**Compact six-axis industrial arm for technical colleges**

**Who and why**
- A public purchasing body tenders for training cells in which students load machine tools.
- The arm must do real shop work, and college technicians must be able to keep it running.

**Performance**
- Payload 10 kg, gripper included; reach 1150 mm to the wrist centre.
- It may be stopped anywhere with its load, and must hold it when power fails.
- With the arm drawn in, the three main axes reach 180°/s and the three wrist axes 300°/s.
- Base turn at least ±150°, forearm roll at least ±180°.
- Repeatability ±0.05 mm.

**Fits with**
- Tools: ISO 9409-1 flange, 31.5 mm circle.
- Existing pedestals: four M12 bolts on a 188 mm square; two 8 mm dowels 154 mm apart, 103 mm in front of the centre.
- Single-phase 230 V, 16 A. The control cabinet stands apart and is not part of this job.
- Four air lines for 4 mm tube, from base to forearm.

**Limits**
- Mass 65 kg at most, lifted by a workshop hoist.
- Base within 350 mm long and 280 mm wide, sockets included.
- No cable or hose outside the arm, where students could catch it.
- Indoor use, with dust and coolant splashes.

**Service**
- Routine replacements done on the pedestal with hand tools.
- Wearing parts in catalogue sizes, so that spares can be tendered again.

**Business**
- 300 arms a year.
- Middle price: cost counts, but tenders also score running life.
- The maker is a small machine builder. There is no budget for hardened steel tooling, and a few fitters do all assembly.

## Design

**The load that sizes the arm**

The worst pose is the arm stretched level. I take the payload's centre 50 mm beyond the flange. From the shoulder axis J2 it then acts at 550 + 565 + 85 + 50 = 1250 mm, so 10 kg × 9.81 × 1.25 m = 123 N m. I estimate the moving links at 20, 5, 6 and 2.5 kg, with centres at 0.2, 0.6, 0.9 and 1.15 m, which adds 150 N m. J2 must carry about 273 N m, and the elbow J3 about 106 N m.

The payload sits 135 mm from the wrist centre, so with the wrist's own weight J4 and J5 each see about 14 N m at worst. J1 lifts nothing, but must swing about 30 kg m² when the arm is stretched.

**Two links, a fork and a wrist whose axes meet**

J2 stands 40 mm forward of J1 and 358 mm high. Links of 550 and 565 mm, with the forearm axis 40 mm above J3, put the wrist centre at 40 + 550 + 566 = 1156 mm.

The forearm could hang beside the lower arm on one bearing. Drive and cables would then have to share the joint's only side. I put the elbow in a fork instead. The near cheek holds the reducer and belt; the far cheek holds a hollow stub, with a 50 mm bore for the harness. The elbow is 136 mm wide in a 141 mm gap.

The last three axes meet in one point. The J6 motor sits in the wrist barrel. Keeping it back in the forearm would relieve J3 of 3 N m at most, and would need gears through J5, whose play would harm repeatability.

**Where the motors go**

Strain-wave reducers with crossed-roller output bearings suit the repeatability target, since they have almost no backlash.

- **J1:** a hollow reducer leaves the centre free for cables. Its motor stands 80 mm behind, on a 32:40 belt.
- **J2:** the motor sits on the axis inside the lower arm. Reducer, adapter and motor take 57 + 8 + 128 = 193 mm, which fits across the shoulder. The price is that the arm must come off to change this motor.
- **J3:** on its axis, the motor would stand more than 100 mm proud of the elbow cover. I place it 209 mm lower in the fork and drive J3 by a 24:30 belt, which also takes about 4 N m off J2.
- **J4:** again a hollow reducer, with motor and belt inside the elbow.
- **J5:** the motor lies across the forearm, 138 mm behind the axis.

| Axis | Overall ratio | Rated / peak, N m | Static need, N m | Speed |
|---|---|---|---|---|
| J1 | 100 | 175 / 395 | none | 250°/s |
| J2 | 120 | 280 / 459 | 273 | 210°/s |
| J3 | 125 | 140 / 204 | 106 | 250°/s |
| J4 | 96 | 22 / 66 | 14 | 365°/s |
| J5 | 94 | 22 / 37 | 14 | 375°/s |
| J6 | 50 | 11 / 23 | depends on tool offset | 700°/s |

J2 runs at 98 % of its rating when stretched. A larger reducer does not fit: the 138 mm flange already leaves only about 8 mm of wall in the arm's hub. The arm may pass through that pose, but waits there on its brakes, and the controller tracks average torque. J2's brake holds 4 × 120 = 480 N m and J3's 2 × 125 = 250 N m, both well above the need.

J1 can accelerate the stretched arm at 395 / 30 = 13 rad/s², so the full speeds belong to the drawn-in arm.

**Castings without hard tooling**

Cut from solid, the lower arm would need a billet of about 695 × 180 × 200 mm, or 68 kg. Die casting needs the steel tools that we cannot buy. At 300 a year I choose sand castings in A356, heat-treated to T6 and machined at seats, joints and stops. That asks for 1.1° of draft, mostly 2.5 mm of stock on machined faces, and walls of mostly 5 to 6 mm.

Motor plates and brackets are laser-cut steel. Shafts, stubs and flanges are turned from C45. Gaskets are 1 mm nitrile, squeezed to 0.8 mm.

**Joints that carry torque and stay aligned**

The J3 output is among the most heavily loaded screw rings. Its peak gives 204 / 0.023 / 8 = 1.1 kN for each of eight M6 screws on a 46 mm circle. At 9 kN preload and a friction of 0.15 each holds 1.35 kN, so tightening torque must be controlled. Its spread with thread locker has to be measured: if preload can fall below 7.4 kN, the joint needs a pin.

Two round pins would demand the same hole distance in two separately machined pieces. Where a joint inside the arm needs pins, a spigot or one round dowel centres it and a diamond pin stops rotation.

J2, J3 and J5 each have a second bearing opposite the reducer. One of its rings slides, so the reducer alone fixes the joint endwise.

J1 to J3 end on steel stops with 4 mm of polyurethane. Peak torque at J2 presses its stop with 459 / 0.095 = 4.8 kN. A runaway at speed bends the steel, which is then replaced. J4 to J6 have only software limits.

**Taking the harness through six axes**

Fifteen leads and tubes rise through J1. Laid in three rows they measure 25 mm across, inside a 30 mm sleeve. Nine pass through J4, 16 mm across in an 18.4 mm sleeve.

J1, J3 and J4 twist a slack turn between clamped saddles; J2 and J5 bend a loop. At J1 I estimate 510 mm of free length, so 170° is about 333° per metre. Flex life has to be tested.

The forearm has its own harness, which plugs in under the far elbow cover. A fitter can wire the forearm on the bench.

**What we buy**

Motors come in 80, 60 and 40 mm frames, each with brake and absolute encoder. Belts, bearings and screws are catalogue sizes; the large seals, such as 113 × 128 × 8 mm at J2, must still be confirmed with a supplier. The reducers follow one supplier's pattern. Pulleys made to order for the two hollow shafts would be specials too, so we turn these from catalogue toothed bar; their 48 and 30 mm recesses leave 5 and 7 mm of metal under the teeth.

**Building and servicing it**

The shoulder with its J1 reducer goes onto the base first. The J2 drive is built on the bench, slid into the lower arm and closed in by a side plate; the arm is then bolted to the far shoulder cheek, and the near cheek follows. Elbow, J3 drive and the wired forearm come next, then the main harness, and the covers last. Each belt goes in with its motor, whose plate slides in slots to set the tension.

The battery is behind the rear connector plate. The J3 and J5 belts are behind side covers. For the J4 belt the forearm harness is unplugged and drawn back. The J1 belt is reached only from underneath, and the main harness runs through its loop.

**Check against the brief**

- **Payload:** not yet shown with the load's centre 50 mm from the flange; J2 then has 2 % of its rating left at full stretch, on estimated masses, so the links must be weighed, and lightened if they are over. With the centre at 150 mm the limit is 8 kg, so 10 kg is missed: it needs 282 N m at J2 and 24 N m at J4 and J5. The buyer must be asked how far out the load sits; for 150 mm these three drives must be stronger, which at J2 takes a wider hub.
- **Reach:** met, 1156 mm.
- **Holding without power:** met by calculation at J2 to J5, where the wrist brakes hold about 45 N m each. J6 holds 0.35 × 50 = 17.5 N m, enough for 10 kg up to 170 mm off its axis.
- **Speed:** met on the ratings, 210°/s at the slowest main axis and 365°/s at the slowest wrist axis. The wrist motors then turn at almost 5,900 rpm and J3's at 5,200, which their supplier must confirm.
- **Travel:** met, ±170° at the base and ±200° of forearm roll.
- **Repeatability:** to be tested.
- **Tool flange and pedestal:** met, with M5 holes on a 31.5 mm circle, M12 bolts on a 188 mm square, and 8 mm dowels 154 mm apart, 103 mm in front.
- **Supply:** the motors total 2750 W, or 12 A at 230 V before losses; to be tested with the cabinet.
- **Air lines:** met, four.
- **Mass:** 55 kg estimated, so met if weighing confirms it. An M8 eye bolt on the elbow, which DIN 580 rates at 140 kg for a straight lift, takes the hoist.
- **Base size:** met, about 309 × 240 mm with sockets.
- **No outside cables:** met for the arm's own cables and air lines; missed for the gripper's hoses, which must still run outside, from the fittings on the forearm. A close-fitting flexible jacket must enclose them together with the wrist, so that students can't catch a loop; its slack over J5 and the turn that it leaves J6 have to be tested, and its weight with the hoses checked against the 280 − 273 = 7 N m that J2 has left.
- **Dust and splashes:** J1 has a face seal, and J2 to J5 have lip seals at their reducers. J6 and the support bearings opposite the reducers rely on their own built-in seals. To be tested.
- **Service on the pedestal:** missed for the J1 belt, which needs access from below and the main harness taken off the connector plate. The base needs covered side openings to reach it, and the harness plugs that the belt can pass; the loss of stiffness must be worked out. Met for the other belts and the battery, but J3, J4 and J5 have no brake while their belts are off. The service instructions therefore have the fitter hang the forearm and wrist straight down before any of these belts comes off, so that nothing can drop. Missed also for the main harness, whose base saddle is screwed on from below: the side openings must reach that too. The J2 motor needs the arm hoisted off; whether that job is routine is a question for the buyer.
- **Catalogue spares:** met for motors, belts, bearings and pulleys, two of which are turned from catalogue bar; large seals and stop collars to be confirmed; missed for reducers. Their seats must suit a pattern that a second supplier also lists; which one fits J2's hub has to be worked out.
- **Running life:** not shown; that of reducers and bearings has to be worked out from a typical loading cycle.
- **Price and output:** not costed; parts and the fitters' hours for 300 arms a year have to be added up before release.

Two more points need watching. The J3 belt runs only 2.5 mm from its cover, and the stiffness of the fork cheeks needs a load test.

**Hoses within reach, a belt beyond it**

The model below still lacks the hose jacket, base openings, harness plugs and new reducer seats. Release waits for all four; the jacket protects people.

design.py (build123d, millimetres) builds the pieces and their assembly, and ends with product, the parts list, where each made piece names the folder of its shop programs. Part 1 of 5:

FILE: design.py
"""Six-axis industrial arm: 10 kg payload, 1150 mm reach."""
import functools
import math
from bisect import bisect
from collections import defaultdict, namedtuple
from itertools import accumulate

from build123d import *


# ---------------------------------------------------------------- Axes
J2_AT = (40, 358)  # forward of J1, above the floor
ARM_LENGTH = 550  # J2 to J3
J4_RISE = 40  # J3 to the forearm's axis
FORE_LENGTH = 565  # J3 to the wrist centre
FLANGE_REACH = 85  # wrist centre to the flange face
POSE = {"J1": 0, "J2": -32.5, "J3": 101, "J4": 0, "J5": 40, "J6": 0}  # from the arm stretched upright; forward is positive
TRAVEL = {"J1": (-170, 170), "J2": (-100, 135), "J3": (-120, 156), "J4": (-200, 200), "J5": (-135, 135), "J6": (-360, 360)}  # the controller's; J1 to J3 have stops just beyond

# ---------------------------------------------------------------- Shop sizes
STOCK = 2.5  # on the machined faces of castings
DRAFT = math.tan(math.radians(1.1))  # the castings are parted at y = 0, the covers at their rims
GASKET, GASKET_GAP = 1.0, 0.8  # nitrile sheet, and the joint that squeezes it
PITCH = {2.5: 0.45, 3: 0.5, 4: 0.7, 5: 0.8, 6: 1.0, 8: 1.25, 10: 1.5, 12: 1.75}  # ISO 261 coarse
CLEAR = {2.5: 2.9, 3: 3.4, 4: 4.5, 5: 5.5, 6: 6.6, 8: 9.0}  # ISO 273 medium
HEAD = {2.5: 4.5, 3: 5.5, 4: 7, 5: 8.5, 6: 10, 8: 13, 12: 18}  # ISO 4762
KEY = {8: (3, 1.2, 1.4), 14: (5, 2, 2.3), 19: (6, 2.5, 2.8)}  # DIN 6885 by shaft: width, height over the shaft, depth in the hub
LEAD_IN = 0.5
FIT = 0.02  # the play of a spigot, shaft or bearing ring that slides into its seat
MILLED_FIT = 0.2  # the play of a large seat or spigot that is milled round
PRESS = 0.02  # taken off a reamed hole that holds a dowel or a diamond pin
# A spigot or one round dowel centres a joint, and a diamond pin keeps it from turning. Its collar is shut in between the joint's faces, so it can't work out
Pin = namedtuple("Pin", "d shank head collar")
DIAMOND_PINS = {"Diamond pin 6x14": Pin(6, 7, 7, 8), "Diamond pin 4x10": Pin(4, 5, 5, 5.5), "Diamond pin 3x11": Pin(3, 6, 5, 4)}
PIN_COLLAR_T = 1
BOND = 0.1  # the play of a bonded bearing ring, which lines itself up before the compound sets
FLOAT = 0.5  # beside the sliding ring of a support bearing: the reducer alone locates its joint endwise
DRILL_POINT = math.tan(math.radians(20))

# ---------------------------------------------------------------- Bought drives
# A motor's two sockets face its back; socket is their distance from its axis, and that of their mouths behind the stator.
Motor = namedtuple("Motor", "name frame pilot shaft shaft_length pcd screw flange stator brake encoder brake_d encoder_d grams hold plug socket")
MOTORS = {
    "1000 W": Motor("AC servo motor 220 V 1000 W 3.18 Nm 6.2 A, 80 frame", 80, 70, 19, 30, 90, 6, 8, 78, 28, 22, 70, 52, 3100, 4, "Power plug", (31.5, 28)),
    "750 W": Motor("AC servo motor 220 V 750 W 2.39 Nm 4.6 A, 80 frame", 80, 70, 19, 25, 90, 6, 8, 68, 28, 22, 70, 52, 2700, 3.2, "Power plug", (41.5, 10)),
    "600 W": Motor("AC servo motor 220 V 600 W 1.91 Nm 3.5 A, 60 frame", 60, 50, 14, 30, 70, 5, 7, 85, 28, 22, 56, 50, 1900, 2, "Power plug", (32, 28)),
    "150 W": Motor("AC servo motor 220 V 150 W 0.48 Nm 1.6 A, 40 frame", 40, 30, 8, 20, 46, 4, 4, 58, 28, 18, 38, 36, 700, 0.48, "Wrist power plug", (25, 10)),
    "100 W": Motor("AC servo motor 220 V 100 W 0.32 Nm 1.1 A, 40 frame, with flying leads", 40, 30, 8, 20, 46, 4, 4, 46, 28, 18, 38, 36, 600, 0.35, "Wrist power plug", None),
}
# Power plugs are oblong and the encoder's is round, and neither enters the other's socket.
POWER_NOSES, ENCODER_NOSE_D = {"Power plug": (13, 9), "Wrist power plug": (9.5, 6.5)}, 9.4
PLUG_SPREAD, WRIST_PLUG_SPREAD, PLUG_LENGTH, PLUG_NOSE = 7, 6, 12, 6
# Hollow strain-wave units: z = 0 is the fixed face. Rings of holes are (circle, thread, count).
Hollow = namedtuple("Hollow", "size ratio flange body pilot spigot spline shaft bore body_length flange_length tail fixed output pulley sleeve grams")
J1_GEAR = Hollow(32, 80, 147, 115, 85, 70, 80, 48, 36, 20, 18, 17, (104, 6, 8), (132, 5, 12), (42, 3, 4), (56, 3, 3), 3600)
J4_GEAR = Hollow(20, 50, 90, 72, 54, 46, 50, 30, 21, 16, 14, 17, (63, 4, 8), (82, 4, 8), (25.5, 2.5, 4), (35, 3, 3), 1300)
# Cup strain-wave units, long at J2 and J3 and flat in the wrist: z = 0 is the back, the output face lies at length.
# The input is centred in the pilot bore of the back, or on its spigot. O-rings are those of the back and of the output face.
Cup = namedtuple("Cup", "kind size ratio flange flange_from flange_to body length out spline cup fixed output centre o_rings pilot spigot grams")
J2_GEAR = Cup("cup", 32, 120, 138, 0, 12, 113, 57, 90, 80, 40, (125, 6, 12), (60, 8, 8), 26, (104, 36), 82, 0, 3200)
J3_GEAR = Cup("cup", 25, 100, 107, 0, 10, 86, 46, 66, 62, 33, (96, 5, 8), (46, 6, 8), 19 + FIT, (80, 28), 64, 0, 1500)
J5_GEAR = Cup("flat cup", 17, 100, 74, 3, 8, 62, 26.5, 50, 42, 18.5, (68, 3, 8), (25, 4, 8), 13 + FIT, (46, 16), 44, 0, 480)
J6_GEAR = Cup("flat cup", 17, 50, 79, 0, 11.5, 63, 26.5, 56, 42, 18.5, (71, 4, 6), (50, 3, 6), 10, (58, 16), 0, 50, 600)
PILOT_DEPTH, PILOT_LENGTH = 3, 2.8  # of that bore, and of what enters it
O_RING_CORD, O_RING_GROOVE = 1.5, (2, 1.15)
MOTOR_O_RINGS = {"J2": 74, "J6": 33}  # where a motor's face is the back wall of a reducer's grease room
# GT timing belts: pitch, teeth on the motor and on the reducer, length, width
Belt = namedtuple("Belt", "pitch motor driven length width")
BELTS = {"J1": Belt(5, 32, 40, 340, 12), "J3": Belt(5, 24, 30, 560, 12), "J4": Belt(3, 26, 50, 219, 6), "J5": Belt(3, 32, 30, 369, 6)}
# By pitch: the pitch line over the tips; a groove's depth, root radius, tip radius and half width; the belt's back
Tooth = namedtuple("Tooth", "over depth root tip half back")
TOOTH = {5: Tooth(0.57, 1.93, 1.44, 0.5, 2.08, 1.5), 3: Tooth(0.38, 1.14, 0.85, 0.25, 1.2, 1.1)}
BEARINGS = {"6821": (105, 130, 13, 340), "6812": (60, 78, 10, 105), "6807": (35, 47, 7, 28), "6903": (17, 30, 7, 18), "6800": (10, 19, 5, 5), "688": (8, 16, 5, 4), "686": (6, 13, 5, 3)}  # bore, outside, width, grams
SUPPORT_BEARINGS, BALL_RIB = ("6821", "6812", "6807"), 1.5
SEALS = {"J2": (113, 128, 8), "J3": (86, 100, 7), "J3 input": (17, 28, 5), "J4": (90, 100, 7), "J5": (62, 70, 5)}  # shaft, seat, width
# Each stop has 4 mm of polyurethane round its steel, and meets a machined face. The drive's peak torque only squeezes the polyurethane;
# a runaway bends the stop's screw or bar, which is then replaced.
BUMPER_WALL, STOP_SCREW, STOP_SEAT = 4, 12, 65  # at J2 and J3: a collar on the head of a screw, which stands on a face at this y
BUMPER_D, STOP_RECESS_FLOOR = HEAD[STOP_SCREW] + 2 * BUMPER_WALL, STOP_SEAT + STOP_SCREW + STOCK
STOP_MARGINS, STOP_SWEEP = {"J2": 2, "J3": 2.5}, 58  # degrees from the end of the travel to the bumper's touch, and back to where it has left the cheek
# A saddle squeezes the harness in a pad of foam: the width of its room, and half the distance between its screws
Saddle = namedtuple("Saddle", "room span")
WIDE_SADDLE, SMALL_SADDLE = Saddle(26, 29), Saddle(21, 19)
SADDLE_T, SADDLE_WIDTH, SADDLE_HEIGHT, SADDLE_EAR = 1.5, 12, 16, 6


def belt_span(belt):
    """The distance between a belt's two shafts."""
    straight = belt.length - belt.pitch * (belt.motor + belt.driven) / 2
    return (straight + math.sqrt(straight**2 - 2 * (belt.pitch * (belt.driven - belt.motor) / math.pi) ** 2)) / 4


def pulley_radius(belt, teeth):
    return belt.pitch * teeth / math.tau - TOOTH[belt.pitch].over


def ring(d, count, first=0, about=(0, 0)):
    return [(about[0] + d / 2 * math.cos(a), about[1] + d / 2 * math.sin(a)) for a in (math.radians(first + 360 * k / count) for k in range(count))]


def holes(pattern, first=0, about=(0, 0)):
    return ring(pattern[0], pattern[2], first, about)


def corners(u, v, about=(0, 0)):
    return [(about[0] + a * u, about[1] + b * v) for a, b in ((1, 1), (-1, 1), (-1, -1), (1, -1))]


# ---------------------------------------------------------------- Outlines and bodies
# An outline is a list of circles (u, v, radius), anticlockwise, joined by their tangents; a hollow one has a negative radius,
# and a fourth number bows the tangent to the next. (u, v) is (y, z) across X, (x, z) across Y and (x, y) across Z.
PLANES = {"X": (Plane.YZ, 1), "Y": (Plane.XZ, -1), "Z": (Plane.XY, 1)}


def way(angle):
    return Vector(math.cos(angle), math.sin(angle))


def spot(axis, at, level):
    u, v = at[:2]
    return Vector({"X": (level, u, v), "Y": (u, level, v), "Z": (u, v, level)}[axis])


def outward(side):
    return 1 if side[0] == "+" else -1


def on(side, level, at=(0, 0), turn=0):
    """A place on a face that looks toward side, with z standing out of it."""
    axis = side[1]
    return Location(Plane(spot(axis, at, level), spot(axis, (1, 0), 0), spot(axis, (0, 0), outward(side)))) * Rot(0, 0, turn)


def oblong(u0, u1, v0, v1, r):
    return [(u0 + r, v0 + r, r), (u1 - r, v0 + r, r), (u1 - r, v1 - r, r), (u0 + r, v1 - r, r)]


def filleted(points):
    """The outline of a polygon of (u, v, corner radius)."""
    outline = []
    for before, (u, v, r), after in zip([points[-1], *points], points, [*points[1:], points[0]]):
        a, b = ((Vector(*p[:2]) - Vector(u, v)).normalized() for p in (before, after))
        centre = Vector(u, v) + (a + b).normalized() * (r / math.sin(math.acos(a.dot(b)) / 2))
        outline.append((centre.X, centre.Y, math.copysign(r, b.cross(a).Z)))
    return outline


def pieces_of(outline):
    """The arcs and lines of an outline: centre, radius, first and last direction of the normal. A line has its two ends and no radius."""
    links = []
    for a, b in zip(outline, [*outline[1:], outline[0]]):
        p, q, bow = Vector(*a[:2]), Vector(*b[:2]), a[3] if len(a) > 3 else 0
        gap, heading = (q - p).length, math.atan2((q - p).Y, (q - p).X)
        if bow:
            ra, rb = abs(bow - a[2]), abs(bow - b[2])
            centre = p + way(heading + math.copysign(math.acos((ra * ra + gap * gap - rb * rb) / (2 * ra * gap)), bow)) * ra
            links.append((centre, bow, *(math.atan2(n.Y, n.X) for n in ((p - centre) / (bow - a[2]), (q - centre) / (bow - b[2])))))
        else:
            normal = heading - math.acos((a[2] - b[2]) / gap)
            links.append(((p + way(normal) * a[2], q + way(normal) * b[2]), 0, normal, normal))
    parts = []
    for corner, before, after in zip(outline, [links[-1], *links], links):
        parts += [(Vector(*corner[:2]), corner[2], before[3], after[2]), after]
    return [(c, r, a, a + ((b - a) % math.tau if r > 0 else -((a - b) % math.tau) if r else 0)) for c, r, a, b in parts]


def inset(outline, by):
    return [(u, v, *(r - by for r in radii)) for u, v, *radii in outline]


def wire(outline, level=0):
    up = Vector(0, 0, level)
    return Wire([Edge.make_three_point_arc(*(c + way(t) * r + up for t in (a, (a + b) / 2, b))) if r else Edge.make_line(c[0] + up, c[1] + up) for c, r, a, b in pieces_of(outline)])


def sampled(outline, count, start):
    """Points at even steps round an outline, from the one nearest to start."""
    fine = [c + way(a + (b - a) * k / n) * r if r else c[0] + (c[1] - c[0]) * (k / n) for c, r, a, b in pieces_of(outline) for n in [math.ceil(abs(r * (b - a)) if r else (c[1] - c[0]).length) * 2] for k in range(n)]
    first = min(range(len(fine)), key=lambda k: (fine[k] - Vector(*start)).length)
    fine = fine[first:] + fine[: first + 1]
    run = [0, *accumulate((q - p).length for p, q in zip(fine, fine[1:]))]
    return [fine[bisect(run, run[-1] * k / count) - 1] for k in range(count)]


def on_rim(outline, by, places):
    """Screw places, each moved to lie so far inside an outline."""
    return [(round(p.X * 2) / 2, round(p.Y * 2) / 2) for p in (sampled(inset(outline, by), 1, place)[0] for place in places)]


def rounded(points):
    """Edges in the XZ plane through (a, b) or (a, b, corner radius)."""
    spots = [Vector(p[0], 0, p[1]) for p in points]
    edges, last = [], spots[0]
    for k in range(1, len(spots)):
        if len(points[k]) > 2:
            u, v, r = (spots[k - 1] - spots[k]).normalized(), (spots[k + 1] - spots[k]).normalized(), points[k][2]
            half = math.acos(u.dot(v)) / 2
            a, b = spots[k] + u * (r / math.tan(half)), spots[k] + v * (r / math.tan(half))
            edges += [Edge.make_line(last, a), Edge.make_three_point_arc(a, spots[k] + (u + v).normalized() * (r / math.sin(half) - r), b)]
            last = b
        else:
            edges.append(Edge.make_line(last, spots[k]))
            last = spots[k]
    return edges


def slab(axis, outline, profile):
    """An outline carried along an axis; the profile of (inset, level, corner radius) shapes its edge."""
    plane, sign = PLANES[axis]
    edges, faces = rounded([(-p[0], sign * p[1], *p[2:]) for p in profile]), []
    for c, r, a, b in pieces_of(outline):
        place = Location(c + way(a) * r if r else c[0], (0, 0, math.degrees(a)))
        for edge in edges:
            faces.append(Face.revolve(edge.moved(place), abs(math.degrees(b - a)), Axis(c, (0, 0, r))) if r else Face.extrude(edge.moved(place), c[1] - c[0]))
    faces += [Face(wire(inset(outline, p[0]), sign * p[1])) for p in (profile[0], profile[-1])]
    return Solid(Shell(faces)).fix().moved(plane.location)


def prism(axis, outline, a, b):
    return slab(axis, outline, [(0, a), (0, b)])


def drafted(half, edge=0):
    """The profile of a body that is drawn both ways from its middle, with an edge radius."""
    lean = half * DRAFT
    return [(lean + edge + 0.5, -half), (lean, -half, edge), (0, 0), (lean, half, edge), (lean + edge + 0.5, half)] if edge else [(lean, -half), (0, 0), (lean, half)]


def padded(a, b, edge):
    """The profile of a core with round edges."""
    return [(edge + 0.5, a), (0, a, edge), (0, b, edge), (edge + 0.5, b)]


def spun(axis, profile, at=(0, 0)):
    """A body of revolution from a closed profile of (radius, level, corner radius)."""
    plane, sign = PLANES[axis]
    points = [(p[0], sign * p[1], *p[2:]) for p in profile]
    return Solid.revolve(Face(Wire(rounded([*points, points[0][:2]]))), 360, Axis.Z).moved(plane.location * Pos(*at) * Rot(0, 0, 97))


def rod(axis, d, a, b, at=(0, 0), taper=0):
    return spun(axis, [(0, a), (d / 2, a), (d / 2 - taper, b), (0, b)], at)


def block(x0, x1, y0, y1, z0, z1):
    return Solid.make_box(abs(x1 - x0), abs(y1 - y0), abs(z1 - z0), Plane((min(x0, x1), min(y0, y1), min(z0, z1))))


def united(*bodies):
    return functools.reduce(lambda a, b: a.fuse(b), bodies)


def less(*bodies):
    return functools.reduce(lambda a, b: a.cut(b), bodies)


def blend(body, a, b, radius, where=lambda middle: True):
    """Rounds the edges of a body along which the skins of a and b meet."""
    skins = [Shell(shape.faces()) for shape in (a, b)]
    return body.solid().fillet(radius, [edge for edge in body.edges() if where(edge @ 0.5) and all(skin.distance_to(edge @ 0.5) < 0.01 for skin in skins)])


def stacked(axis, layers, ruled=True):
    """A loft through (outline, level)."""
    plane, sign = PLANES[axis]
    return Solid.make_loft([wire(outline, sign * level).moved(plane.location) for outline, level in layers], ruled)


def blended(axis, layers, start, count=72):
    """A ruled loft through (outline, level), for outlines of unlike build."""
    return Solid.make_loft([Wire([Edge.make_spline([spot(axis, tuple(p), level) for p in sampled(outline, count, start)], periodic=True, parameters=list(range(count + 1)))]) for outline, level in layers], True)


def even(rows, count):
    """Rows at even steps, on curves that pass through the given ones and never overshoot them."""
    steps = [b[0] - a[0] for a, b in zip(rows, rows[1:])]
    rates = [[(v - u) / h for u, v in zip(a, b)] for a, b, h in zip(rows, rows[1:], steps)]
    slopes = [rates[0], *([2 * p * q / (p + q) if p * q > 0 else 0 for p, q in zip(a, b)] for a, b in zip(rates, rates[1:])), rates[-1]]
    for i in range(count):
        s = rows[0][0] + i * sum(steps) / (count - 1)
        k = min(bisect([r[0] for r in rows], s), len(steps)) - 1
        t, h = (s - rows[k][0]) / steps[k], steps[k]
        yield [(1 + 2 * t) * (1 - t) ** 2 * a + t * (1 - t) ** 2 * h * p + t * t * (3 - 2 * t) * b + t * t * (t - 1) * h * q for a, b, p, q in zip(rows[k], rows[k + 1], slopes[k], slopes[k + 1])]


def flow(axis, rows, wall=0, count=12, spots=20):
    """A smooth body along X or Z through rows (level, from, to, near, far, fullness): from and to lie across it in side view,
    near and far along Y. Fullness 2 is an ellipse and 6 nearly square; a second one holds for the far half. With wall, the room inside."""
    sections = []
    for level, a, b, near, far, *full in even(rows, count):
        middle, half, edges = (a + b) / 2, (b - a) / 2 - wall, []
        place = lambda u, y: Vector(level, y, u) if axis == "X" else Vector(u, y, level)
        for high, n in ((near + wall, full[0]), (far - wall, full[-1])):
            lean = abs(high) * DRAFT * min(max(n - 2, 0), 1.2)
            turns = [k * math.pi / 400 for k in range(401)]
            rise = [math.sin(t) ** (2 / n) if 0 < k < 400 else 0 for k, t in enumerate(turns)]
            fine = [place(middle + (half - lean * r) * math.copysign(abs(math.cos(t)) ** (2 / n), math.cos(t)), high * r) for t, r in zip(turns, rise)]
            run = [0, *accumulate((q - p).length for p, q in zip(fine, fine[1:]))]
            marks = [(bisect(run, s := run[-1] * k / spots) - 1, s) for k in range(1, spots)]
            points = [fine[0], *(fine[i] + (fine[i + 1] - fine[i]) * ((s - run[i]) / (run[i + 1] - run[i])) for i, s in marks), fine[-1]]
            ends = [(place(-lean, k * high) - place(0, 0)).normalized() * (run[-1] / spots) for k in (1, -1)]
            edges.append(Edge.make_spline(points, ends, parameters=list(range(spots + 1)), scale=False))
        sections.append(Wire(edges))
    return Solid.make_loft(sections)


def chamfered(profile):
    """A lathe profile of (radius, z) or (radius, z, chamfer), with its chamfers drawn."""
    points = []
    for before, p, after in zip([profile[-1], *profile], profile, [*profile[1:], profile[0]]):
        points += [tuple(Vector(*p[:2]) + (Vector(*q[:2]) - Vector(*p[:2])).normalized() * p[2])[:2] for q in (before, after)] if len(p) > 2 else [p]
    return points


def turn(profile):
    """Revolves a lathe profile about z, into the part being built."""
    with BuildSketch(Plane.XZ) as section:
        Polygon(*chamfered(profile), align=None)
    revolve(section.sketch, Axis.Z)


def plate(outline, thickness, openings=(), bores=(), slots=()):
    """Extrudes a flat blank into the part being built: openings are outlines, bores (d, places), slots (d, travel, angle, places)."""
    with BuildSketch() as blank:
        add(Face(wire(outline))) if isinstance(outline, list) else Circle(outline / 2)
        for opening in openings:
            add(Face(wire(opening)), mode=Mode.SUBTRACT)
        for d, places in bores:
            with Locations(*places):
                Circle(d / 2, mode=Mode.SUBTRACT)
        for d, travel, angle, places in slots:
            with Locations(*places):
                SlotCenterToCenter(travel, d, rotation=angle, mode=Mode.SUBTRACT)
    extrude(blank.sketch, thickness, dir=(0, 0, 1))


def hexagon(across, z0, z1):
    return Solid.extrude(Face(Wire.make_polygon([(u, v, z0) for u, v in ring(across / math.cos(math.pi / 6), 6)])), (0, 0, z1 - z0))


# ---------------------------------------------------------------- Machined features
# side: the way the machined face looks. top, floor: levels on that axis. at: places across it.
Cut = namedtuple("Cut", "kind note side top floor d at extra", defaults=(0, ((0, 0),), 0))


def faced(note, side, level, stock=STOCK):
    return Cut("face", note, side, level + outward(side) * (stock + 0.6), level)


def pocket(note, side, top, floor, box, r=10):
    """A flat floor within (u0, u1, v0, v1)."""
    return Cut("pocket", note, side, top, floor, 2 * r, oblong(*box, r))


def bored(note, side, top, floor, d, at=((0, 0),), island=0):
    return Cut("bore", note, side, top, floor, d, at, island)


def seat(note, side, top, floor, d, at=((0, 0),)):
    """A bore with a lead-in: bored to H7 up to 100 across, milled round if larger."""
    return Cut("seat", note, side, top, floor, d, at)


def drilled(note, side, top, floor, d, at):
    return Cut("drill", note, side, top, floor, d, at)


def reamed(note, side, top, floor, d, at):
    return Cut("ream", note, side, top, floor, d, at)


def tapped(note, side, top, depth, m, at, through=False):
    """Threaded to depth, or right through a wall of that depth; the core hole goes two pitches further."""
    return Cut("tap", note, side, top, top - outward(side) * (depth + through * 2.2 * PITCH[m]), m, at)


def grooved(note, side, top, floor, width, path):
    """A slot between two points, or a groove round an outline."""
    return Cut("groove", note, side, top, floor, width, path)


def swept(note, side, top, floor, mill_d, outline):
    """A recess that one pass round its outline clears."""
    return Cut("groove", note, side, top, floor, mill_d, inset(outline, mill_d / 2), True)


def o_ring_groove(side, face, bore):
    return bored("O-ring groove", side, face, face - outward(side) * O_RING_GROOVE[1], bore + O_RING_CORD + O_RING_GROOVE[0], island=bore + O_RING_CORD - O_RING_GROOVE[0])


def collar_recess(side, face, at, pin="Diamond pin 6x14"):
    return bored("recess for the collar of the diamond pin", side, face, face - outward(side) * (PIN_COLLAR_T + 0.2), DIAMOND_PINS[pin].collar + 0.5, [at])


def notch_ends(inner, width, about=(0, 0), sign=1):
    """A notch that runs in from a rim, along the first axis across it, to a radius."""
    return [(about[0] + sign * (inner + width / 2 + run), about[1]) for run in (width / 2 + 2, 0)]


def zero_notch(side, face, depth, inner, width, about=(0, 0), sign=1):
    """Both links of an axis have one. A key laid across the two finds the motor's turn, and the encoder's stored offset does the rest."""
    return grooved("zero notch", side, face, face - outward(side) * depth, width, notch_ends(inner, width, about, sign))


def cutter(cut):
    """The room that a feature takes out of the piece."""
    axis, out, r = cut.side[1], outward(cut.side), cut.d / 2
    top, floor = cut.top + out * 0.01, cut.floor
    if cut.kind == "face":
        return [rod(axis, 2000, top, floor)]
    if cut.kind == "pocket":
        return [prism(axis, cut.at, top, floor)]
    if cut.kind == "groove" and len(cut.at[0]) == 2:
        return [prism(axis, [(*p, r) for p in cut.at], top, floor)]
    if cut.kind == "groove":
        room = prism(axis, inset(cut.at, -r), top, floor)
        return [room if cut.extra else room - prism(axis, inset(cut.at, r), top + out, floor - out)]
    if cut.kind == "bore":
        profile = [(cut.extra / 2, top), (r, top), (r, floor), (cut.extra / 2, floor)]
    elif cut.kind == "seat":
        profile = [(0, top), (r + LEAD_IN + 0.01, top), (r, cut.top - out * LEAD_IN), (r, floor), (0, floor)]
    elif cut.kind == "drill":
        profile = [(0, top), (r, top), (r, floor), (0, floor - out * r * DRILL_POINT)]
    else:
        core, further = (r - PITCH[cut.d] / 2, 2 * PITCH[cut.d]) if cut.kind == "tap" else (r - 0.1, 1)
        profile = [(0, top), (r, top), (r, floor), (core, floor), (core, floor - out * further), (0, floor - out * (further + core * DRILL_POINT))]
    return [spun(axis, profile, at) for at in cut.at]


def machine(cuts):
    """Takes the features out of the part being built."""
    for cut in cuts:
        add(cutter(cut), mode=Mode.SUBTRACT, clean=False)


# ---------------------------------------------------------------- Base
FOOT_HALF, FOOT_CORNER, FOOT_TOP, FOOT_RELIEF, FOOT_RELIEF_D = 110.5, 22, 13, 4, 250
FOOT_BOLT, FOOT_BLEND = 94, 5
FOOT_BOLTS, FOOT_DOWELS = corners(FOOT_BOLT, FOOT_BOLT), [(103, 77), (103, -77)]  # M12 clearance, and 8 H7 in the front feet, which are open from above
BOLT_SEAT, BOLT_SEAT_HALF, BOLT_SEAT_MILL = 11.5, 10, 10  # flats for DIN 433 washers, milled from the side under the drum
DRUM_R, DRUM_FOOT_R, DRUM_TOP, DRUM_WALL = 120, 116, 187, 6
BOX_BACK, BOX_HALF, BOX_LOW, BOX_TOP = -169, 82, 10, 181
SIDE_BOSSES, SIDE_BOSS_SIZE, SIDE_BOSS_OUT = [(-44, 12), (44, 12)], 16, 116  # datum bosses, on both sides of the foot
DECK_UNDER, DECK_TOP, DECK_PAD_D, DECK_WELL_D = 164, 177, 156, 212  # carries the J1 reducer
BOTTOM_OPENING_D, BOTTOM_PLATE_D, BOTTOM_PLATE_T, BOTTOM_SEAT, BOTTOM_SCREWS = 205, 224, 3, 6.5, ring(213, 6, 30)
REAR_OPENING = oblong(-64, 64, 28, 164, 10)
REAR_PLATE, REAR_PLATE_T = oblong(-77, 77, 15, 177, 6), 4
REAR_SCREWS = [(y, z) for y in (-70, 70) for z in (22, 96, 170)]
J1_SEAL_D, J1_SEAL_SEAT = 222, 183
J1_STOP_R, STOP_BAR, STOP_BAR_DEPTH = 91.5, (20, 10, 38), 28  # a bar in front on the deck, and one behind under the shoulder
STOP_BAR_ENDS = [(s * (STOP_BAR[0] - STOP_BAR[1]) / 2, 0) for s in (-1, 1)]
BOX_BLEND = 4
J1_MOTOR_AT, J1_MOTOR_FACE, J1_PLATE_T = (-belt_span(BELTS["J1"]), 0), 136, 6
J1_POSTS = [(x, s * y) for x, y in ((-20, 69), (-52, 50)) for s in (1, -1)]
J1_BELT_FROM = 148
J1_PULLEY_ROOM = (-82, -56, -36, 36)  # over the motor's pulley
BRACKET_POSTS, BRACKET_TOP, BRACKET_T, BUSH_D = [(61, 33), (61, -33)], 114, 3, 36  # carries the base's saddle, and leads the harness into J1
BASE_SADDLE_AT = (25, -55)
BASE_SADDLE_SCREWS = ring(2 * WIDE_SADDLE.span, 2, 90, BASE_SADDLE_AT)
BASE_EARTH_AT = (20, -69)  # under the deck


@functools.cache
def base_outer():
    draw = slab("Y", oblong(BOX_BACK - 4.5, DRUM_R + 9, -5, DRUM_TOP + 5, 3), drafted(DRUM_R + 5))
    drum = spun("Z", [(0, -8), (DRUM_FOOT_R, -8), (DRUM_FOOT_R, FOOT_RELIEF), (DRUM_R, DRUM_TOP), (DRUM_R, DRUM_TOP + 8), (0, DRUM_TOP + 8)])
    foot = slab("Z", oblong(-FOOT_HALF - 2.5, FOOT_HALF + 2.5, -FOOT_HALF, FOOT_HALF, FOOT_CORNER), [(0, -8), (0, FOOT_TOP + 5)])
    foot &= slab("Y", oblong(-FOOT_HALF - 2.2, FOOT_HALF + 2.2, -12, FOOT_TOP + 2.2, 4), drafted(FOOT_HALF + 3))
    box = slab("Y", oblong(BOX_BACK - 12, -40, BOX_LOW - 1.5, BOX_TOP + 1.5, 8), drafted(BOX_HALF, 5))
    toe, crown, wall = FOOT_TOP - 0.1, FOOT_TOP + FOOT_BLEND + 1, BOX_HALF - 0.2
    cove = spun("Z", [(100, 10), (DRUM_FOOT_R + 7, 10), (DRUM_FOOT_R + 7, toe), (DRUM_FOOT_R, toe, FOOT_BLEND), (DRUM_FOOT_R, crown), (100, crown)])
    cove = cove.fuse(slab("Y", oblong(-FOOT_HALF - 5, -60, 11, crown + 0.5, 0.5), [(0, -wall - 6), (0, wall + 6)]).cut(*(prism("X", oblong(y - 10, y + 10, toe + 0.3, 40, FOOT_BLEND), -130, -50) for y in (-wall - 10, wall + 10))))
    cove &= slab("Z", oblong(-FOOT_HALF, FOOT_HALF, -FOOT_HALF, FOOT_HALF, FOOT_CORNER), [(1, 9), (1, toe - 1), (6, crown + 2)])
    half = SIDE_BOSS_SIZE / 2
    bosses = [slab("Y", oblong(x - half - 2, x + half + 2, z - half - 4, z + half + 2, 4), drafted(SIDE_BOSS_OUT)) for x, z in SIDE_BOSSES]
    return blend(drum.fuse(box), drum, box, BOX_BLEND).fuse(foot, *bosses).fuse(*cove.solids()) & draw


@functools.cache
def base_core():
    low, high, roof, pad = DRUM_FOOT_R - DRUM_WALL, DRUM_R - DRUM_WALL - 0.5, DECK_UNDER + 4, DECK_UNDER - STOCK
    hole, well = J1_GEAR.pilot / 2 - STOCK, DECK_WELL_D / 2 - STOCK
    drum = spun("Z", [(0, -35), (BOTTOM_OPENING_D / 2, -35), (BOTTOM_OPENING_D / 2, 15), (low, 22), (high, roof, 5), (DECK_PAD_D / 2 + 3, roof), (DECK_PAD_D / 2 - 1, pad), (hole, pad), (hole, DECK_TOP + STOCK), (well, DECK_TOP + STOCK), (well, DRUM_TOP + 35), (0, DRUM_TOP + 35)])
    box = slab("Y", oblong(BOX_BACK + 11, -75, BOX_LOW + DRUM_WALL, BOX_TOP - DRUM_WALL, 6), padded(DRUM_WALL - BOX_HALF, BOX_HALF - DRUM_WALL, 4))
    stop_boss = slab("Z", oblong(DECK_PAD_D / 2 + 0.5, DRUM_R + 5, -16, 16, 8), padded(DECK_TOP - STOP_BAR_DEPTH - DRUM_WALL, DECK_TOP, 3))
    return (drum - stop_boss).fuse(box - rod("Z", 2 * DRUM_R - 2, pad - 2, DRUM_TOP), prism("X", REAR_OPENING, BOX_BACK - 35, BOX_BACK + 16))


def stop_bar_slot(side, face, x):
    return grooved("slot for the stop bar", side, face, face - outward(side) * STOP_BAR_DEPTH, STOP_BAR[1] + MILLED_FIT, [(x + u, v) for u, v in STOP_BAR_ENDS])


BASE_CUTS = [
    faced("feet", "-Z", 0, 5),
    bored("relief between the feet", "-Z", 0, FOOT_RELIEF, FOOT_RELIEF_D),
    bored("seat of the bottom plate", "-Z", FOOT_RELIEF, BOTTOM_SEAT, BOTTOM_PLATE_D + 2),
    bored("underside of the deck", "-Z", DECK_UNDER - 3, DECK_UNDER, DECK_PAD_D),
    pocket("room for the motor's pulley", "-Z", DECK_UNDER - 4, DECK_UNDER, J1_PULLEY_ROOM),
    drilled("floor bolts", "-Z", 0, FOOT_TOP + 4, 13.5, FOOT_BOLTS),
    reamed("floor dowels", "-Z", 0, FOOT_TOP + 4, 8, FOOT_DOWELS),
    tapped("bottom plate", "-Z", BOTTOM_SEAT, 6, 3, BOTTOM_SCREWS),
    faced("top", "+Z", DRUM_TOP, 5),
    bored("deck", "+Z", DRUM_TOP, DECK_TOP, DECK_WELL_D),
    seat("face seal", "+Z", DRUM_TOP, J1_SEAL_SEAT, J1_SEAL_D),
    seat("J1 reducer", "+Z", DECK_TOP, DECK_UNDER - 1, J1_GEAR.pilot),
    drilled("reducer screws", "+Z", DECK_TOP, DECK_UNDER - 1, CLEAR[6], holes(J1_GEAR.fixed, 22.5)),
    tapped("posts", "+Z", DECK_TOP, DECK_TOP - DECK_UNDER, 6, J1_POSTS + BRACKET_POSTS, True),
    tapped("earth screw", "+Z", DECK_TOP, DECK_TOP - DECK_UNDER, 4, [BASE_EARTH_AT], True),
    stop_bar_slot("+Z", DECK_TOP, J1_STOP_R),
    zero_notch("+Z", DRUM_TOP, 3, DRUM_R - 3, 6),  # under the shoulder's lug
    faced("back of the box", "-X", BOX_BACK, 4.5),
    tapped("connector plate", "-X", BOX_BACK, 12, 4, REAR_SCREWS, True),
    *(tapped("datum bosses", side, outward(side) * SIDE_BOSS_OUT, 9, 6, SIDE_BOSSES) for side in ("-Y", "+Y")),
    *(grooved("bolt seat", side, outward(side) * FOOT_HALF, outward(side) * (FOOT_BOLT - BOLT_SEAT_HALF), BOLT_SEAT_MILL, [(s * x, BOLT_SEAT + BOLT_SEAT_MILL / 2) for x in (FOOT_HALF + 8, FOOT_BOLT - BOLT_SEAT_HALF + 1)])
      for side in ("-Y", "+Y") for s in (-1, 1)),
]


def make_base():
    with BuildPart() as base:
        add(base_outer(), clean=False)
        add(base_core(), mode=Mode.SUBTRACT, clean=False)
        machine(BASE_CUTS)
    return base.part


# The plates on the box are drawn in (y, z), as seen from inside.
POWER_AT, SIGNAL_AT = (-14, 56), (34, 52)
# Square-flange receptacles: nose is the length of the barrel that the plug goes onto, bayonet the size across its pins, and poles are rings of (circle, count).
# The motors take 36 poles and the earth wire one. The power socket is set in from behind; the signal socket from outside, so that its bayonet stands clear of the plate.
Socket = namedtuple("Socket", "at name flange pitch barrel nose bayonet tail pin poles grams")
SOCKETS = {
    "Power socket": Socket(POWER_AT, "MIL-DTL-5015 insert 28-21, 37 poles size 16, 500 V 13 A", 50.8, 39.7, 44.45, 19, 0, 40.5, 1.6, [(33, 18), (22, 12), (11, 6), (0, 1)], 110),
    "Signal socket": Socket(SIGNAL_AT, "MIL-DTL-26482 insert 16-26, 26 poles size 20, 7.5 A, front mounted", 31, 24.6, 25.4, 11.5, 28.1, 23.7, 1, [(17, 16), (9.5, 9), (0, 1)], 35),
}
SOCKET_HOLES = [(SOCKETS["Power socket"].barrel + 0.6, [POWER_AT]), (SOCKETS["Signal socket"].tail + 0.6, [SIGNAL_AT])]
POWER_SCREWS, SIGNAL_SCREWS = (corners(socket.pitch / 2, socket.pitch / 2, socket.at) for socket in SOCKETS.values())
AIR_INLETS, EARTH_AT = [(-52, 39 + 17 * k) for k in range(4)], (10, 91)
BOARD_AT, BOARD_SIZE, BOARD_T, BOARD_RISE = (0, 129), (116, 56), 1.6, 12
BOARD_CORNER, BOARD_HOLE_D = 2, 3.2
BOARD_HOLES = corners(BOARD_SIZE[0] / 2 - 5, BOARD_SIZE[1] / 2 - 5)
BOARD_POSTS = [(BOARD_AT[0] + u, BOARD_AT[1] + v) for u, v in BOARD_HOLES]
ENCODER_HEADERS, TRUNK_HEADER = [(-42.5 + 17 * k, -10) for k in range(6)], (4, -21)  # on the board
CELL_AT, HOLDER_HOLE_D = (-8, 14), 2.64  # an AA holder, Keystone 2460
HOLDER_HOLES = [(CELL_AT[0] + s * 23.24, CELL_AT[1] - s * 6) for s in (-1, 1)]
REAR_PLATE_BLANK = dict(outline=REAR_PLATE, thickness=REAR_PLATE_T, bores=[(CLEAR[4], REAR_SCREWS), *SOCKET_HOLES, (8.4, AIR_INLETS)])
REAR_PLATE_CUTS = [
    tapped("sockets and board posts", "+Z", REAR_PLATE_T, REAR_PLATE_T, 3, POWER_SCREWS + SIGNAL_SCREWS + BOARD_POSTS, True),
    tapped("earth screw", "+Z", REAR_PLATE_T, REAR_PLATE_T, 4, [EARTH_AT], True),
]
REAR_GASKET_BLANK = dict(outline=REAR_PLATE, thickness=GASKET, openings=[REAR_OPENING], bores=[(CLEAR[4], REAR_SCREWS)])
BOTTOM_PLATE_BLANK = dict(outline=BOTTOM_PLATE_D, thickness=BOTTOM_PLATE_T, bores=[(CLEAR[3], BOTTOM_SCREWS)])
BOTTOM_GASKET_BLANK = dict(outline=BOTTOM_PLATE_D, thickness=GASKET, bores=[(BOTTOM_OPENING_D, [(0, 0)]), (CLEAR[3], BOTTOM_SCREWS)])
BRACKET_BLANK = dict(outline=[(0, 0, BUSH_D / 2 + 7), *((*at, 9) for at in (BASE_SADDLE_SCREWS[1], *BRACKET_POSTS[::-1]))], thickness=BRACKET_T, bores=[(BUSH_D, [(0, 0)]), (CLEAR[6], BRACKET_POSTS)])
BRACKET_CUTS = [tapped("saddle", "+Z", BRACKET_T, BRACKET_T, 4, BASE_SADDLE_SCREWS, True)]


def flat_piece(blank, cuts=()):
    with BuildPart() as piece:
        plate(**blank)
        machine(cuts)
    return piece.part


def make_connector_plate():
    return flat_piece(REAR_PLATE_BLANK, REAR_PLATE_CUTS)


def make_connector_gasket():
    return flat_piece(REAR_GASKET_BLANK)


def make_bottom_plate():
    return flat_piece(BOTTOM_PLATE_BLANK)


def make_bottom_gasket():
    return flat_piece(BOTTOM_GASKET_BLANK)


def make_harness_bracket():
    return flat_piece(BRACKET_BLANK, BRACKET_CUTS)


def make_stop_bar():
    return flat_piece(dict(outline=[(*end, STOP_BAR[1] / 2) for end in STOP_BAR_ENDS], thickness=STOP_BAR[2]))


def make_battery_board():
    half_u, half_v = BOARD_SIZE[0] / 2, BOARD_SIZE[1] / 2
    return flat_piece(dict(outline=oblong(-half_u, half_u, -half_v, half_v, BOARD_CORNER), thickness=BOARD_T, bores=[(BOARD_HOLE_D, BOARD_HOLES), (HOLDER_HOLE_D, HOLDER_HOLES)]))


# ---------------------------------------------------------------- Shoulder
SHOULDER_UNDER, SHOULDER_RING = DRUM_TOP + 1, 194
CHEEK_IN, CHEEK_OUT = 69, 88  # inner faces of both cheeks; the seam of the near one
DOME_FROM, DOME_WALL = CHEEK_OUT + GASKET_GAP, 4
SHOULDER_ROWS = [(180, -120, 120, -120, 120, 2, 2), (218, -120, 120, -120, 120, 2, 2), (256, -120, 131, -121, 121, 2, 2.15), (306, -122, 155, -122, 122, 2, 2.5), (358, -126, 178, -122, 123, 2, 3), (406, -120, 186, -116, 123, 2, 3.4), (444, -95, 175, -103, 123, 2, 3.6)]
HUMP = filleted([(-140, 170, 5), (140, 170, 5), (140, 190, 5), (97, 205, 40), (37, 261, 20), (22, 261, 30), (-140, 208, 5)])  # between the cheeks, under the arm's sweep
J1_OUTPUT = DECK_TOP + J1_GEAR.body_length + J1_GEAR.flange_length
J1_PIN, *J1_SCREWS = holes(J1_GEAR.output, -75)  # the pin's short hole lies under the cable way
J1_POCKET_D, CABLE_WAY, CHEEK_WAY = 149, [(-8, 234, 7), (25, 234, 7), (25, 241, 7), (-8, 238, 7)], (-15, 32, 227, 245)
J1_BULGE_HALF, J1_BULGE_OUT, J1_BULGE_TOP = 38.5, 79, 220  # keeps that pocket shut where it passes under the near cheek
J2_OUTPUT, J2_WEB = 104, 116  # along y
J2_STUB_FROM, J2_STUB_TO = -CHEEK_IN - 1, -CHEEK_IN - 1 - BEARINGS["6821"][2]  # the support bearing
SHOULDER_CAP_D, SHOULDER_CAP_SCREWS = 140, ring(128, 6, 30)
CHEEK_BOLTS, CHEEK_DOWELS = [(-60, 207), (60, 207), (-36, 231), (47, 234)], [(-60, 226), (66, 222)]  # under the dome; here and on the lower arm, the first dowel of a pair is a diamond pin
CHEEK_SCREWS = [(-88, 201), (88, 201)]
J2_STOP_R, J2_STOP_ANGLE, J2_STOP_PLAY = 95, 10, 1
HUMP_PLUG, HUMP_PLUG_SEAT, HUMP_FILLET = (15, 249), 42, 7
ZERO_LUG = filleted([(112, 189, 0.5), (126.5, 189, 0.5), (126.5, 190.5, 0.5), (118, 197, 0.5), (112, 197, 0.5)])
J2_NOTCH_R, J2_NOTCH_WIDTH = 73, 16
REAR_BOSS_AT = (-101, 197)


def cheek(radius, waist, front, back, low=170, corner=8):
    """A shoulder cheek in side view."""
    x, z = J2_AT
    return [(front - corner, low + corner, corner), (waist + 90, 252, -90), (x, z, radius), (x - 1, z - 27, radius + 22, 900), (back + corner, low + corner, corner)]


def stop_ways(joint, centre, radius, lead, r, short=0):
    """For each stop of a joint, its recess in the far cheek: where the bumper touches, or so much short of it, and the outline of its way there."""
    found = []
    for end, sign in zip(TRAVEL[joint], (-1, 1)):
        stop, mouth = (ring(2 * radius, 1, 90 - end - lead - sign * beyond, centre)[0] for beyond in (STOP_MARGINS[joint] - math.degrees(short / radius), -STOP_SWEEP))
        first, last = (stop, mouth)[::sign]
        found.append((stop, [(*first, r, radius + r), (*last, r, r - radius)]))
    return found


NEAR_CHEEK = [(cheek(79.1, 100, 102, -101, SHOULDER_RING + 0.4), -CHEEK_IN + STOCK), (cheek(78, 87, 86, -88, SHOULDER_RING + 0.9), -CHEEK_OUT), (cheek(77.9, 85, 84, -86, SHOULDER_RING + 1), -CHEEK_OUT - STOCK)]
DOME = [(cheek(78.2, 88.5, 87, -89, SHOULDER_RING + 0.9), -DOME_FROM + STOCK), (cheek(72.5, 75, 73, -78, SHOULDER_RING + 1.3), -104), (cheek(60, 57, 54, -58, SHOULDER_RING + 1.8), -125)]
FAR_CHEEK = [(cheek(79.5, 100, 102, -101), CHEEK_IN), (cheek(79, 94, 95, -94), 83), (cheek(78.2, 87.5, 87.5, -87), 97), (cheek(76.5, 81, 80, -80), 111), (cheek(72, 73, 72, -72), 126)]
DOME_RIM, DOME_ROOM = cheek(77, 85, 80, -81, SHOULDER_RING + 1.5, 5), cheek(68, 76, 74, -75, SHOULDER_RING + 11, 32)
DOME_SCREWS = [(0, 200.5), (72, 215), (-72, 215), *on_rim(DOME_RIM, 5.5, [(94, 280), (85, 414), (-53, 366), (-71, 286)])]
DOME_SCREW_SEAT = -92.5
CHEEK_SADDLE_AT, CHEEK_EARTH_AT = (8, 266), (54, 220)
CHEEK_SADDLE_SCREWS = ring(2 * WIDE_SADDLE.span, 2, 0, CHEEK_SADDLE_AT)


@functools.cache
def bullet(wall=0):
    """The skin that shoulder, near cheek and dome share."""
    return flow("Z", SHOULDER_ROWS, wall)


@functools.cache
def shoulder_outer():
    low = SHOULDER_UNDER - 5
    skirt = slab("Y", filleted([(-140, 160, 4), (140, 160, 4), (140, low + 4, 4), (105, SHOULDER_RING + 4, 4), (-140, SHOULDER_RING + 4, 4)]), drafted(125))
    hump = slab("Y", HUMP, [(0, -CHEEK_IN - STOCK), (0, CHEEK_IN, HUMP_FILLET), (-HUMP_FILLET - 0.5, CHEEK_IN), (-HUMP_FILLET - 0.5, CHEEK_IN + 3)])
    keep = hump.fuse(stacked("Y", FAR_CHEEK, False), skirt)
    body = bullet() & (keep & slab("Y", oblong(-200, 200, low, 500, 4), drafted(130)))
    bulge = slab("Y", oblong(-J1_BULGE_HALF - STOCK, J1_BULGE_HALF + STOCK, SHOULDER_RING - 4, J1_BULGE_TOP + STOCK, 4), [(0.5, -J1_BULGE_OUT - STOCK), (0, -60)])
    pad = rod("Y", SHOULDER_CAP_D + 2, J2_OUTPUT, J2_WEB + STOCK, J2_AT, 0.4)  # gives the cap's gasket and screws a flat seat all round
    return body.fuse(pad, bulge, slab("Y", ZERO_LUG, [(0, -3), (0, 3)]), rod("Y", 15, -40, -CHEEK_IN - STOCK, REAR_BOSS_AT, 0.7))


@functools.cache
def shoulder_cores():
    """The reducer's pocket with the cable way, the hollow of the far cheek, and its J2 pocket."""
    pocket_r, hole = J1_POCKET_D / 2 - STOCK, J1_GEAR.spigot / 2 - STOCK
    under = spun("Z", [(0, 150), (pocket_r, 150), (pocket_r, J1_OUTPUT - STOCK), (hole, J1_OUTPUT - STOCK), (hole, J1_OUTPUT + 16, 3), (0, J1_OUTPUT + 16)])
    under = under.fuse(slab("Y", CABLE_WAY, [(0, -105), (0, 24, 5), (5.5, 24)]))
    far = spun("Y", [(0, 60), (68, 60), (68, 80.5), (56, 80.5), (56, J2_OUTPUT - 4.5), (0, J2_OUTPUT - 4.5)], J2_AT)
    hollow = (bullet(7) & slab("Y", oblong(-66, 66, 200, 279, 12), padded(CHEEK_IN + 7, 125, 4))) - rod("Z", J1_POCKET_D + 14, 190, J1_OUTPUT + 12)
    return [under, hollow.fuse(prism("Z", oblong(-32, 32, 84, 99, 6), 150, 212)), far]

SHOULDER_CUTS = [
    faced("underside", "-Z", SHOULDER_UNDER, 5),
    bored("J1 pocket", "-Z", SHOULDER_UNDER, J1_OUTPUT, J1_POCKET_D),
    seat("J1 spigot", "-Z", J1_OUTPUT, J1_OUTPUT + 12, J1_GEAR.spigot),
    tapped("J1 output", "-Z", J1_OUTPUT, 12, 5, J1_SCREWS),
    reamed("J1 output pin", "-Z", J1_OUTPUT, J1_OUTPUT + 8, 6 - PRESS, [J1_PIN]),
    stop_bar_slot("-Z", SHOULDER_UNDER, -J1_STOP_R),
    pocket("ledge under the dome", "-Y", -DRUM_R - 1, -J1_BULGE_OUT, (-135, 135, SHOULDER_RING, 280)),
    *(pocket("face for the near cheek", "-Y", -J1_BULGE_OUT, -CHEEK_IN, box) for box in ((-135, -J1_BULGE_HALF, SHOULDER_RING, 280), (J1_BULGE_HALF, 135, SHOULDER_RING, 280), (-60, 60, J1_BULGE_TOP, 280))),
    zero_notch("-Y", CHEEK_IN, 3, J2_NOTCH_R, J2_NOTCH_WIDTH, J2_AT),
    *(swept("stop recess", "-Y", CHEEK_IN - 1, STOP_RECESS_FLOOR, 20, outline) for _, outline in stop_ways("J2", J2_AT, J2_STOP_R, J2_STOP_ANGLE, BUMPER_D / 2 + J2_STOP_PLAY, J2_STOP_PLAY)),
    bored("room for the reducer's screws", "-Y", CHEEK_IN - 1, 83, 142, [J2_AT]),
    seat("J2 seal", "-Y", 83, 83 + SEALS["J2"][2], SEALS["J2"][1], [J2_AT]),
    bored("room for the reducer", "-Y", 83 + SEALS["J2"][2], J2_OUTPUT - 2, J2_GEAR.body + 4, [J2_AT]),
    seat("J2 output", "-Y", J2_OUTPUT - 2, J2_OUTPUT, J2_GEAR.out, [J2_AT]),
    tapped("cheek bolts", "-Y", -CHEEK_IN, 13, 6, CHEEK_BOLTS),
    tapped("cheek screws", "-Y", -CHEEK_IN, 9, 4, CHEEK_SCREWS),
    reamed("cheek dowels", "-Y", -CHEEK_IN, -CHEEK_IN + 10, 6 - PRESS, CHEEK_DOWELS),
    bored("seat of the cap", "+Y", 124, J2_WEB, SHOULDER_CAP_D + 2, [J2_AT]),
    drilled("J2 output screws", "+Y", J2_WEB, J2_OUTPUT - 1, CLEAR[8], holes(J2_GEAR.output, 0, J2_AT)),
    tapped("grease plug", "+Y", J2_WEB, J2_WEB - J2_OUTPUT, 10, [J2_AT], True),
    tapped("cap screws", "+Y", J2_WEB, 8, 4, [(J2_AT[0] + u, J2_AT[1] + v) for u, v in SHOULDER_CAP_SCREWS]),
    bored("plug seat", "+X", 68, HUMP_PLUG_SEAT, 20, [HUMP_PLUG]),
    tapped("inspection plug", "+X", HUMP_PLUG_SEAT, 12, 10, [HUMP_PLUG], True),
]


def make_shoulder():
    with BuildPart() as shoulder:
        add(shoulder_outer(), clean=False)
        add(shoulder_cores(), mode=Mode.SUBTRACT, clean=False)
        machine(SHOULDER_CUTS)
    return shoulder.part


@functools.cache
def shoulder_cheek_outer():
    return bullet() & stacked("Y", NEAR_CHEEK)


def shoulder_cheek_core():
    return rod("Y", 112, -45, -112, J2_AT)


SHOULDER_CHEEK_CUTS = [
    faced("inner face", "+Y", -CHEEK_IN),
    pocket("room for the shoulder's bulge", "+Y", -CHEEK_IN, -J1_BULGE_OUT - 1, (-J1_BULGE_HALF - 10.5, J1_BULGE_HALF + 10.5, 180, J1_BULGE_TOP + 1), 5),
    pocket("recess for the gasket", "+Y", -CHEEK_IN, -CHEEK_IN - GASKET_GAP, (CHEEK_WAY[0] - 5, CHEEK_WAY[1] + 5, CHEEK_WAY[2] - 4.5, CHEEK_WAY[3] + 8)),
    pocket("cable way", "+Y", -CHEEK_IN, -CHEEK_OUT - 3, CHEEK_WAY, 6),
    seat("J2 support bearing", "+Y", -CHEEK_IN, J2_STUB_TO - FLOAT, BEARINGS["6821"][1] + FIT, [J2_AT]),
    bored("bearing shoulder", "+Y", J2_STUB_TO - FLOAT, -CHEEK_OUT - 3, 122, [J2_AT]),
    collar_recess("+Y", -CHEEK_IN, CHEEK_DOWELS[0]),
    reamed("dowels", "+Y", -CHEEK_IN, -CHEEK_IN - 11, 6, CHEEK_DOWELS),
    faced("face for the dome", "-Y", -CHEEK_OUT),
    pocket("room for the harness to bend", "-Y", -CHEEK_OUT, -76, (*CHEEK_WAY[:3], 256), 6),
    bored("bolt heads", "-Y", -CHEEK_OUT, -81, 11, CHEEK_BOLTS),
    bored("screw heads", "-Y", -CHEEK_OUT, -74, 8, CHEEK_SCREWS),
    drilled("bolts", "-Y", -81, -CHEEK_IN + 1, CLEAR[6], CHEEK_BOLTS),
    drilled("screws", "-Y", -74, -CHEEK_IN + 1, CLEAR[4], CHEEK_SCREWS),
    tapped("lowest dome screw", "-Y", -CHEEK_OUT, CHEEK_OUT - J1_BULGE_OUT - 1, 4, DOME_SCREWS[:1], True),
    tapped("dome, earth and saddle", "-Y", -CHEEK_OUT, 8, 4, [*DOME_SCREWS[1:], CHEEK_EARTH_AT, *CHEEK_SADDLE_SCREWS]),
]


def make_shoulder_cheek():
    with BuildPart() as support:
        add(shoulder_cheek_outer(), clean=False)
        add(shoulder_cheek_core(), mode=Mode.SUBTRACT, clean=False)
        machine(SHOULDER_CHEEK_CUTS)
    return support.part


CHEEK_GASKET_BLANK = dict(outline=inset(CABLE_WAY, -4.2), thickness=GASKET, openings=[CABLE_WAY])


def make_cheek_gasket():
    return flat_piece(CHEEK_GASKET_BLANK)


@functools.cache
def shoulder_dome_outer():
    rim = stacked("Y", DOME, False)
    return blend(bullet() & rim, bullet(), rim, 20, lambda middle: middle.Z > SHOULDER_RING + 10 and middle.Y < -CHEEK_OUT)


@functools.cache
def shoulder_dome_core():
    room = bullet(DOME_WALL) & slab("Y", DOME_ROOM, [(0, -70), (1, -100), (10, -121)])
    return room.cut(*(rod("Y", 17, -80, -125, at) for at in DOME_SCREWS))


SHOULDER_DOME_CUTS = [
    faced("joint face", "+Y", -DOME_FROM),
    bored("screw pockets", "-Y", -121, DOME_SCREW_SEAT, 8, DOME_SCREWS[:3]),
    *(grooved("screw notches", "-Y", -114, DOME_SCREW_SEAT, 10, [at, on_rim(DOME_RIM, -4, [at])[0]]) for at in DOME_SCREWS[3:]),
    drilled("screws", "-Y", DOME_SCREW_SEAT, -DOME_FROM + 1, CLEAR[4], DOME_SCREWS),
]


def make_shoulder_dome():
    with BuildPart() as dome:
        add(shoulder_dome_outer(), clean=False)
        add(shoulder_dome_core(), mode=Mode.SUBTRACT, clean=False)
        machine(SHOULDER_DOME_CUTS)
    return dome.part


DOME_GASKET_BLANK = dict(outline=DOME_RIM, thickness=GASKET, openings=[DOME_ROOM], bores=[(CLEAR[4], DOME_SCREWS)])


def make_dome_gasket():
    return flat_piece(DOME_GASKET_BLANK)


SHOULDER_CAP_HEIGHT = 13
SHOULDER_CAP_PROFILE = [(0, 9.5), (38, 9.5), (56, 3), (56, 0), (SHOULDER_CAP_D / 2, 0), (SHOULDER_CAP_D / 2, 3), (60, 8), (40, SHOULDER_CAP_HEIGHT), (0, SHOULDER_CAP_HEIGHT)]
SHOULDER_CAP_CUTS = [bored("screw pockets", "+Z", 10, 3, 8, SHOULDER_CAP_SCREWS), drilled("screws", "+Z", 3, -1, CLEAR[4], SHOULDER_CAP_SCREWS)]
CAP_GASKET_BLANK = dict(outline=SHOULDER_CAP_D, thickness=GASKET, bores=[(112, [(0, 0)]), (CLEAR[4], SHOULDER_CAP_SCREWS)])


def turned_piece(profile, cuts=()):
    with BuildPart() as piece:
        turn(profile)
        machine(cuts)
    return piece.part


def make_shoulder_cap():
    return turned_piece(SHOULDER_CAP_PROFILE, SHOULDER_CAP_CUTS)


def make_cap_gasket():
    return flat_piece(CAP_GASKET_BLANK)


# ---------------------------------------------------------------- Lower arm: origin on J2, z toward J3
J3_AT = (0, ARM_LENGTH)
J3_MOTOR_AT = (-39, ARM_LENGTH - math.sqrt(belt_span(BELTS["J3"]) ** 2 - 39**2))
ARM_HALF, FORK_IN, FORK_OUT, FORK_SEAT, ARM_WALL = 66, 70.5, 100, 81, 6
ARM_OUTLINE = [(0, 0, 78), (475, 345, -450), (*J3_AT, 67, 1350)]
ARM_ROWS = [(-90, -100, 100, 66, 9), (0, -82, 81, 66, 9), (90, -91.5, 62.5, 66, 9), (180, -100, 43.5, 66, 9), (250, -103.5, 33, 70, 8), (300, -103.5, 27, 77, 5), (346, -104, 28, 88, 3)]  # z, back, front, half width, edge radius
CROTCH = filleted([(-150, 325, 10), (-88, 373, 60), (-33, 412, 35), (-3, 411, 14), (3, 372, 30), (40, 349, 30), (130, 349, 10), (130, 660, 10), (-150, 660, 10)])
SEAM_AT, SEAM_R, SIDE_PLATE_IN = (-12, 101), 88, 58
SIDE_SPIGOT_D, SIDE_PLATE_SCREWS, SIDE_PLATE_DOWELS, SIDE_O_RING = 122, ring(136, 8, 22.5), [(70, 0), (-68, 0)], 124  # behind the cheek
J2_DOWELS = ring(J2_GEAR.fixed[0], 2)  # with the side plate's, they keep the reducer and the support bearing in line
J2_SEAT = J2_OUTPUT - J2_GEAR.length - 8  # under the motor adapter
MOUNT_HOLES = [(21, 283, -66), (35, 196, -59), (-95, 267, -64), (-92, 167, -59)]  # for a user's cable guides: x, z, floor
COVER_RIM, COVER_RIM_WIDTH = [(*J3_MOTOR_AT, 61.5), (475, 345, -452), (*J3_AT, 65, 1348)], 11
COVER_FROM, COVER_TOP, COVER_WALL, COVER_SCREW_SEAT = FORK_OUT + GASKET_GAP, 124, 4, 105
COVER_SIDE_SCREWS = on_rim(COVER_RIM, 5.5, [(41, 480), (23, 392), (-86, 406), (-64, 510)])
COVER_END_SCREWS = on_rim(COVER_RIM, 5.5, [(-50, 286), (18, 607)])
COVER_SCREWS = COVER_SIDE_SCREWS + COVER_END_SCREWS
PANEL = filleted([(-66, 305, 7), (-14, 302, 9), (3, 355, 20), (-9, 385, 30), (-4, 441, 200), (10, 494, 30), (34, 521, 20), (45, 578, 9), (-8, 599, 14), (-37, 553, 20), (-35, 507, 30), (-50, 446, 200), (-58, 390, 30), (-77, 357, 20)])
J3_PLATE_D, J3_PLATE_T, J3_PLATE_SCREWS = 96, 5, (40, 12)
J3_STUB_SCREWS = (74, 4, 4)
# What stands under the cable cover is placed by (across, along) the fork, from the J3 motor's axis
FORK_LEAN, FORK_SEAT_D, FORK_SEAT_AT, ARM_SADDLE_AT = 7, 88, (0, 88), (0, 120)
FORK_FLOOR = on("+Y", FORK_SEAT, J3_MOTOR_AT, 180 + FORK_LEAN)
JUNCTION_POSTS, ARM_EARTHS_AT = [(-37, 76), (37, 76)], [(-34, 93), (34, 93)]
J3_STOP_R, J3_STOP_ANGLE, J3_STOP_PAD = 82, 8, 24  # each recess ends in a flat pad, which a mill can reach
J3_STOP_WAYS = stop_ways("J3", J3_AT, J3_STOP_R, -J3_STOP_ANGLE, BUMPER_D / 2 + STOCK)
J3_NOTCH_R, J3_NOTCH_WIDTH = 60, 10
J2_BUMPER_AT, J2_STOP_BOSS = ring(2 * J2_STOP_R, 1, 90 - J2_STOP_ANGLE)[0], 44
J3_SEAT_TOP = FORK_SEAT + J3_GEAR.flange_to
# Ribs cross the casting inside, and through them the risers on its far side feed the near one: in the corners of the crotch, and under the side plate's screws
FEED_RIBS, FEED_RIB_D, SCREW_RIB_D = [(-88, 362), (15, 353)], 17, 13


def on_fork(places):
    return [(p.X, p.Z) for p in ((FORK_FLOOR * Pos(*at)).position for at in places)]
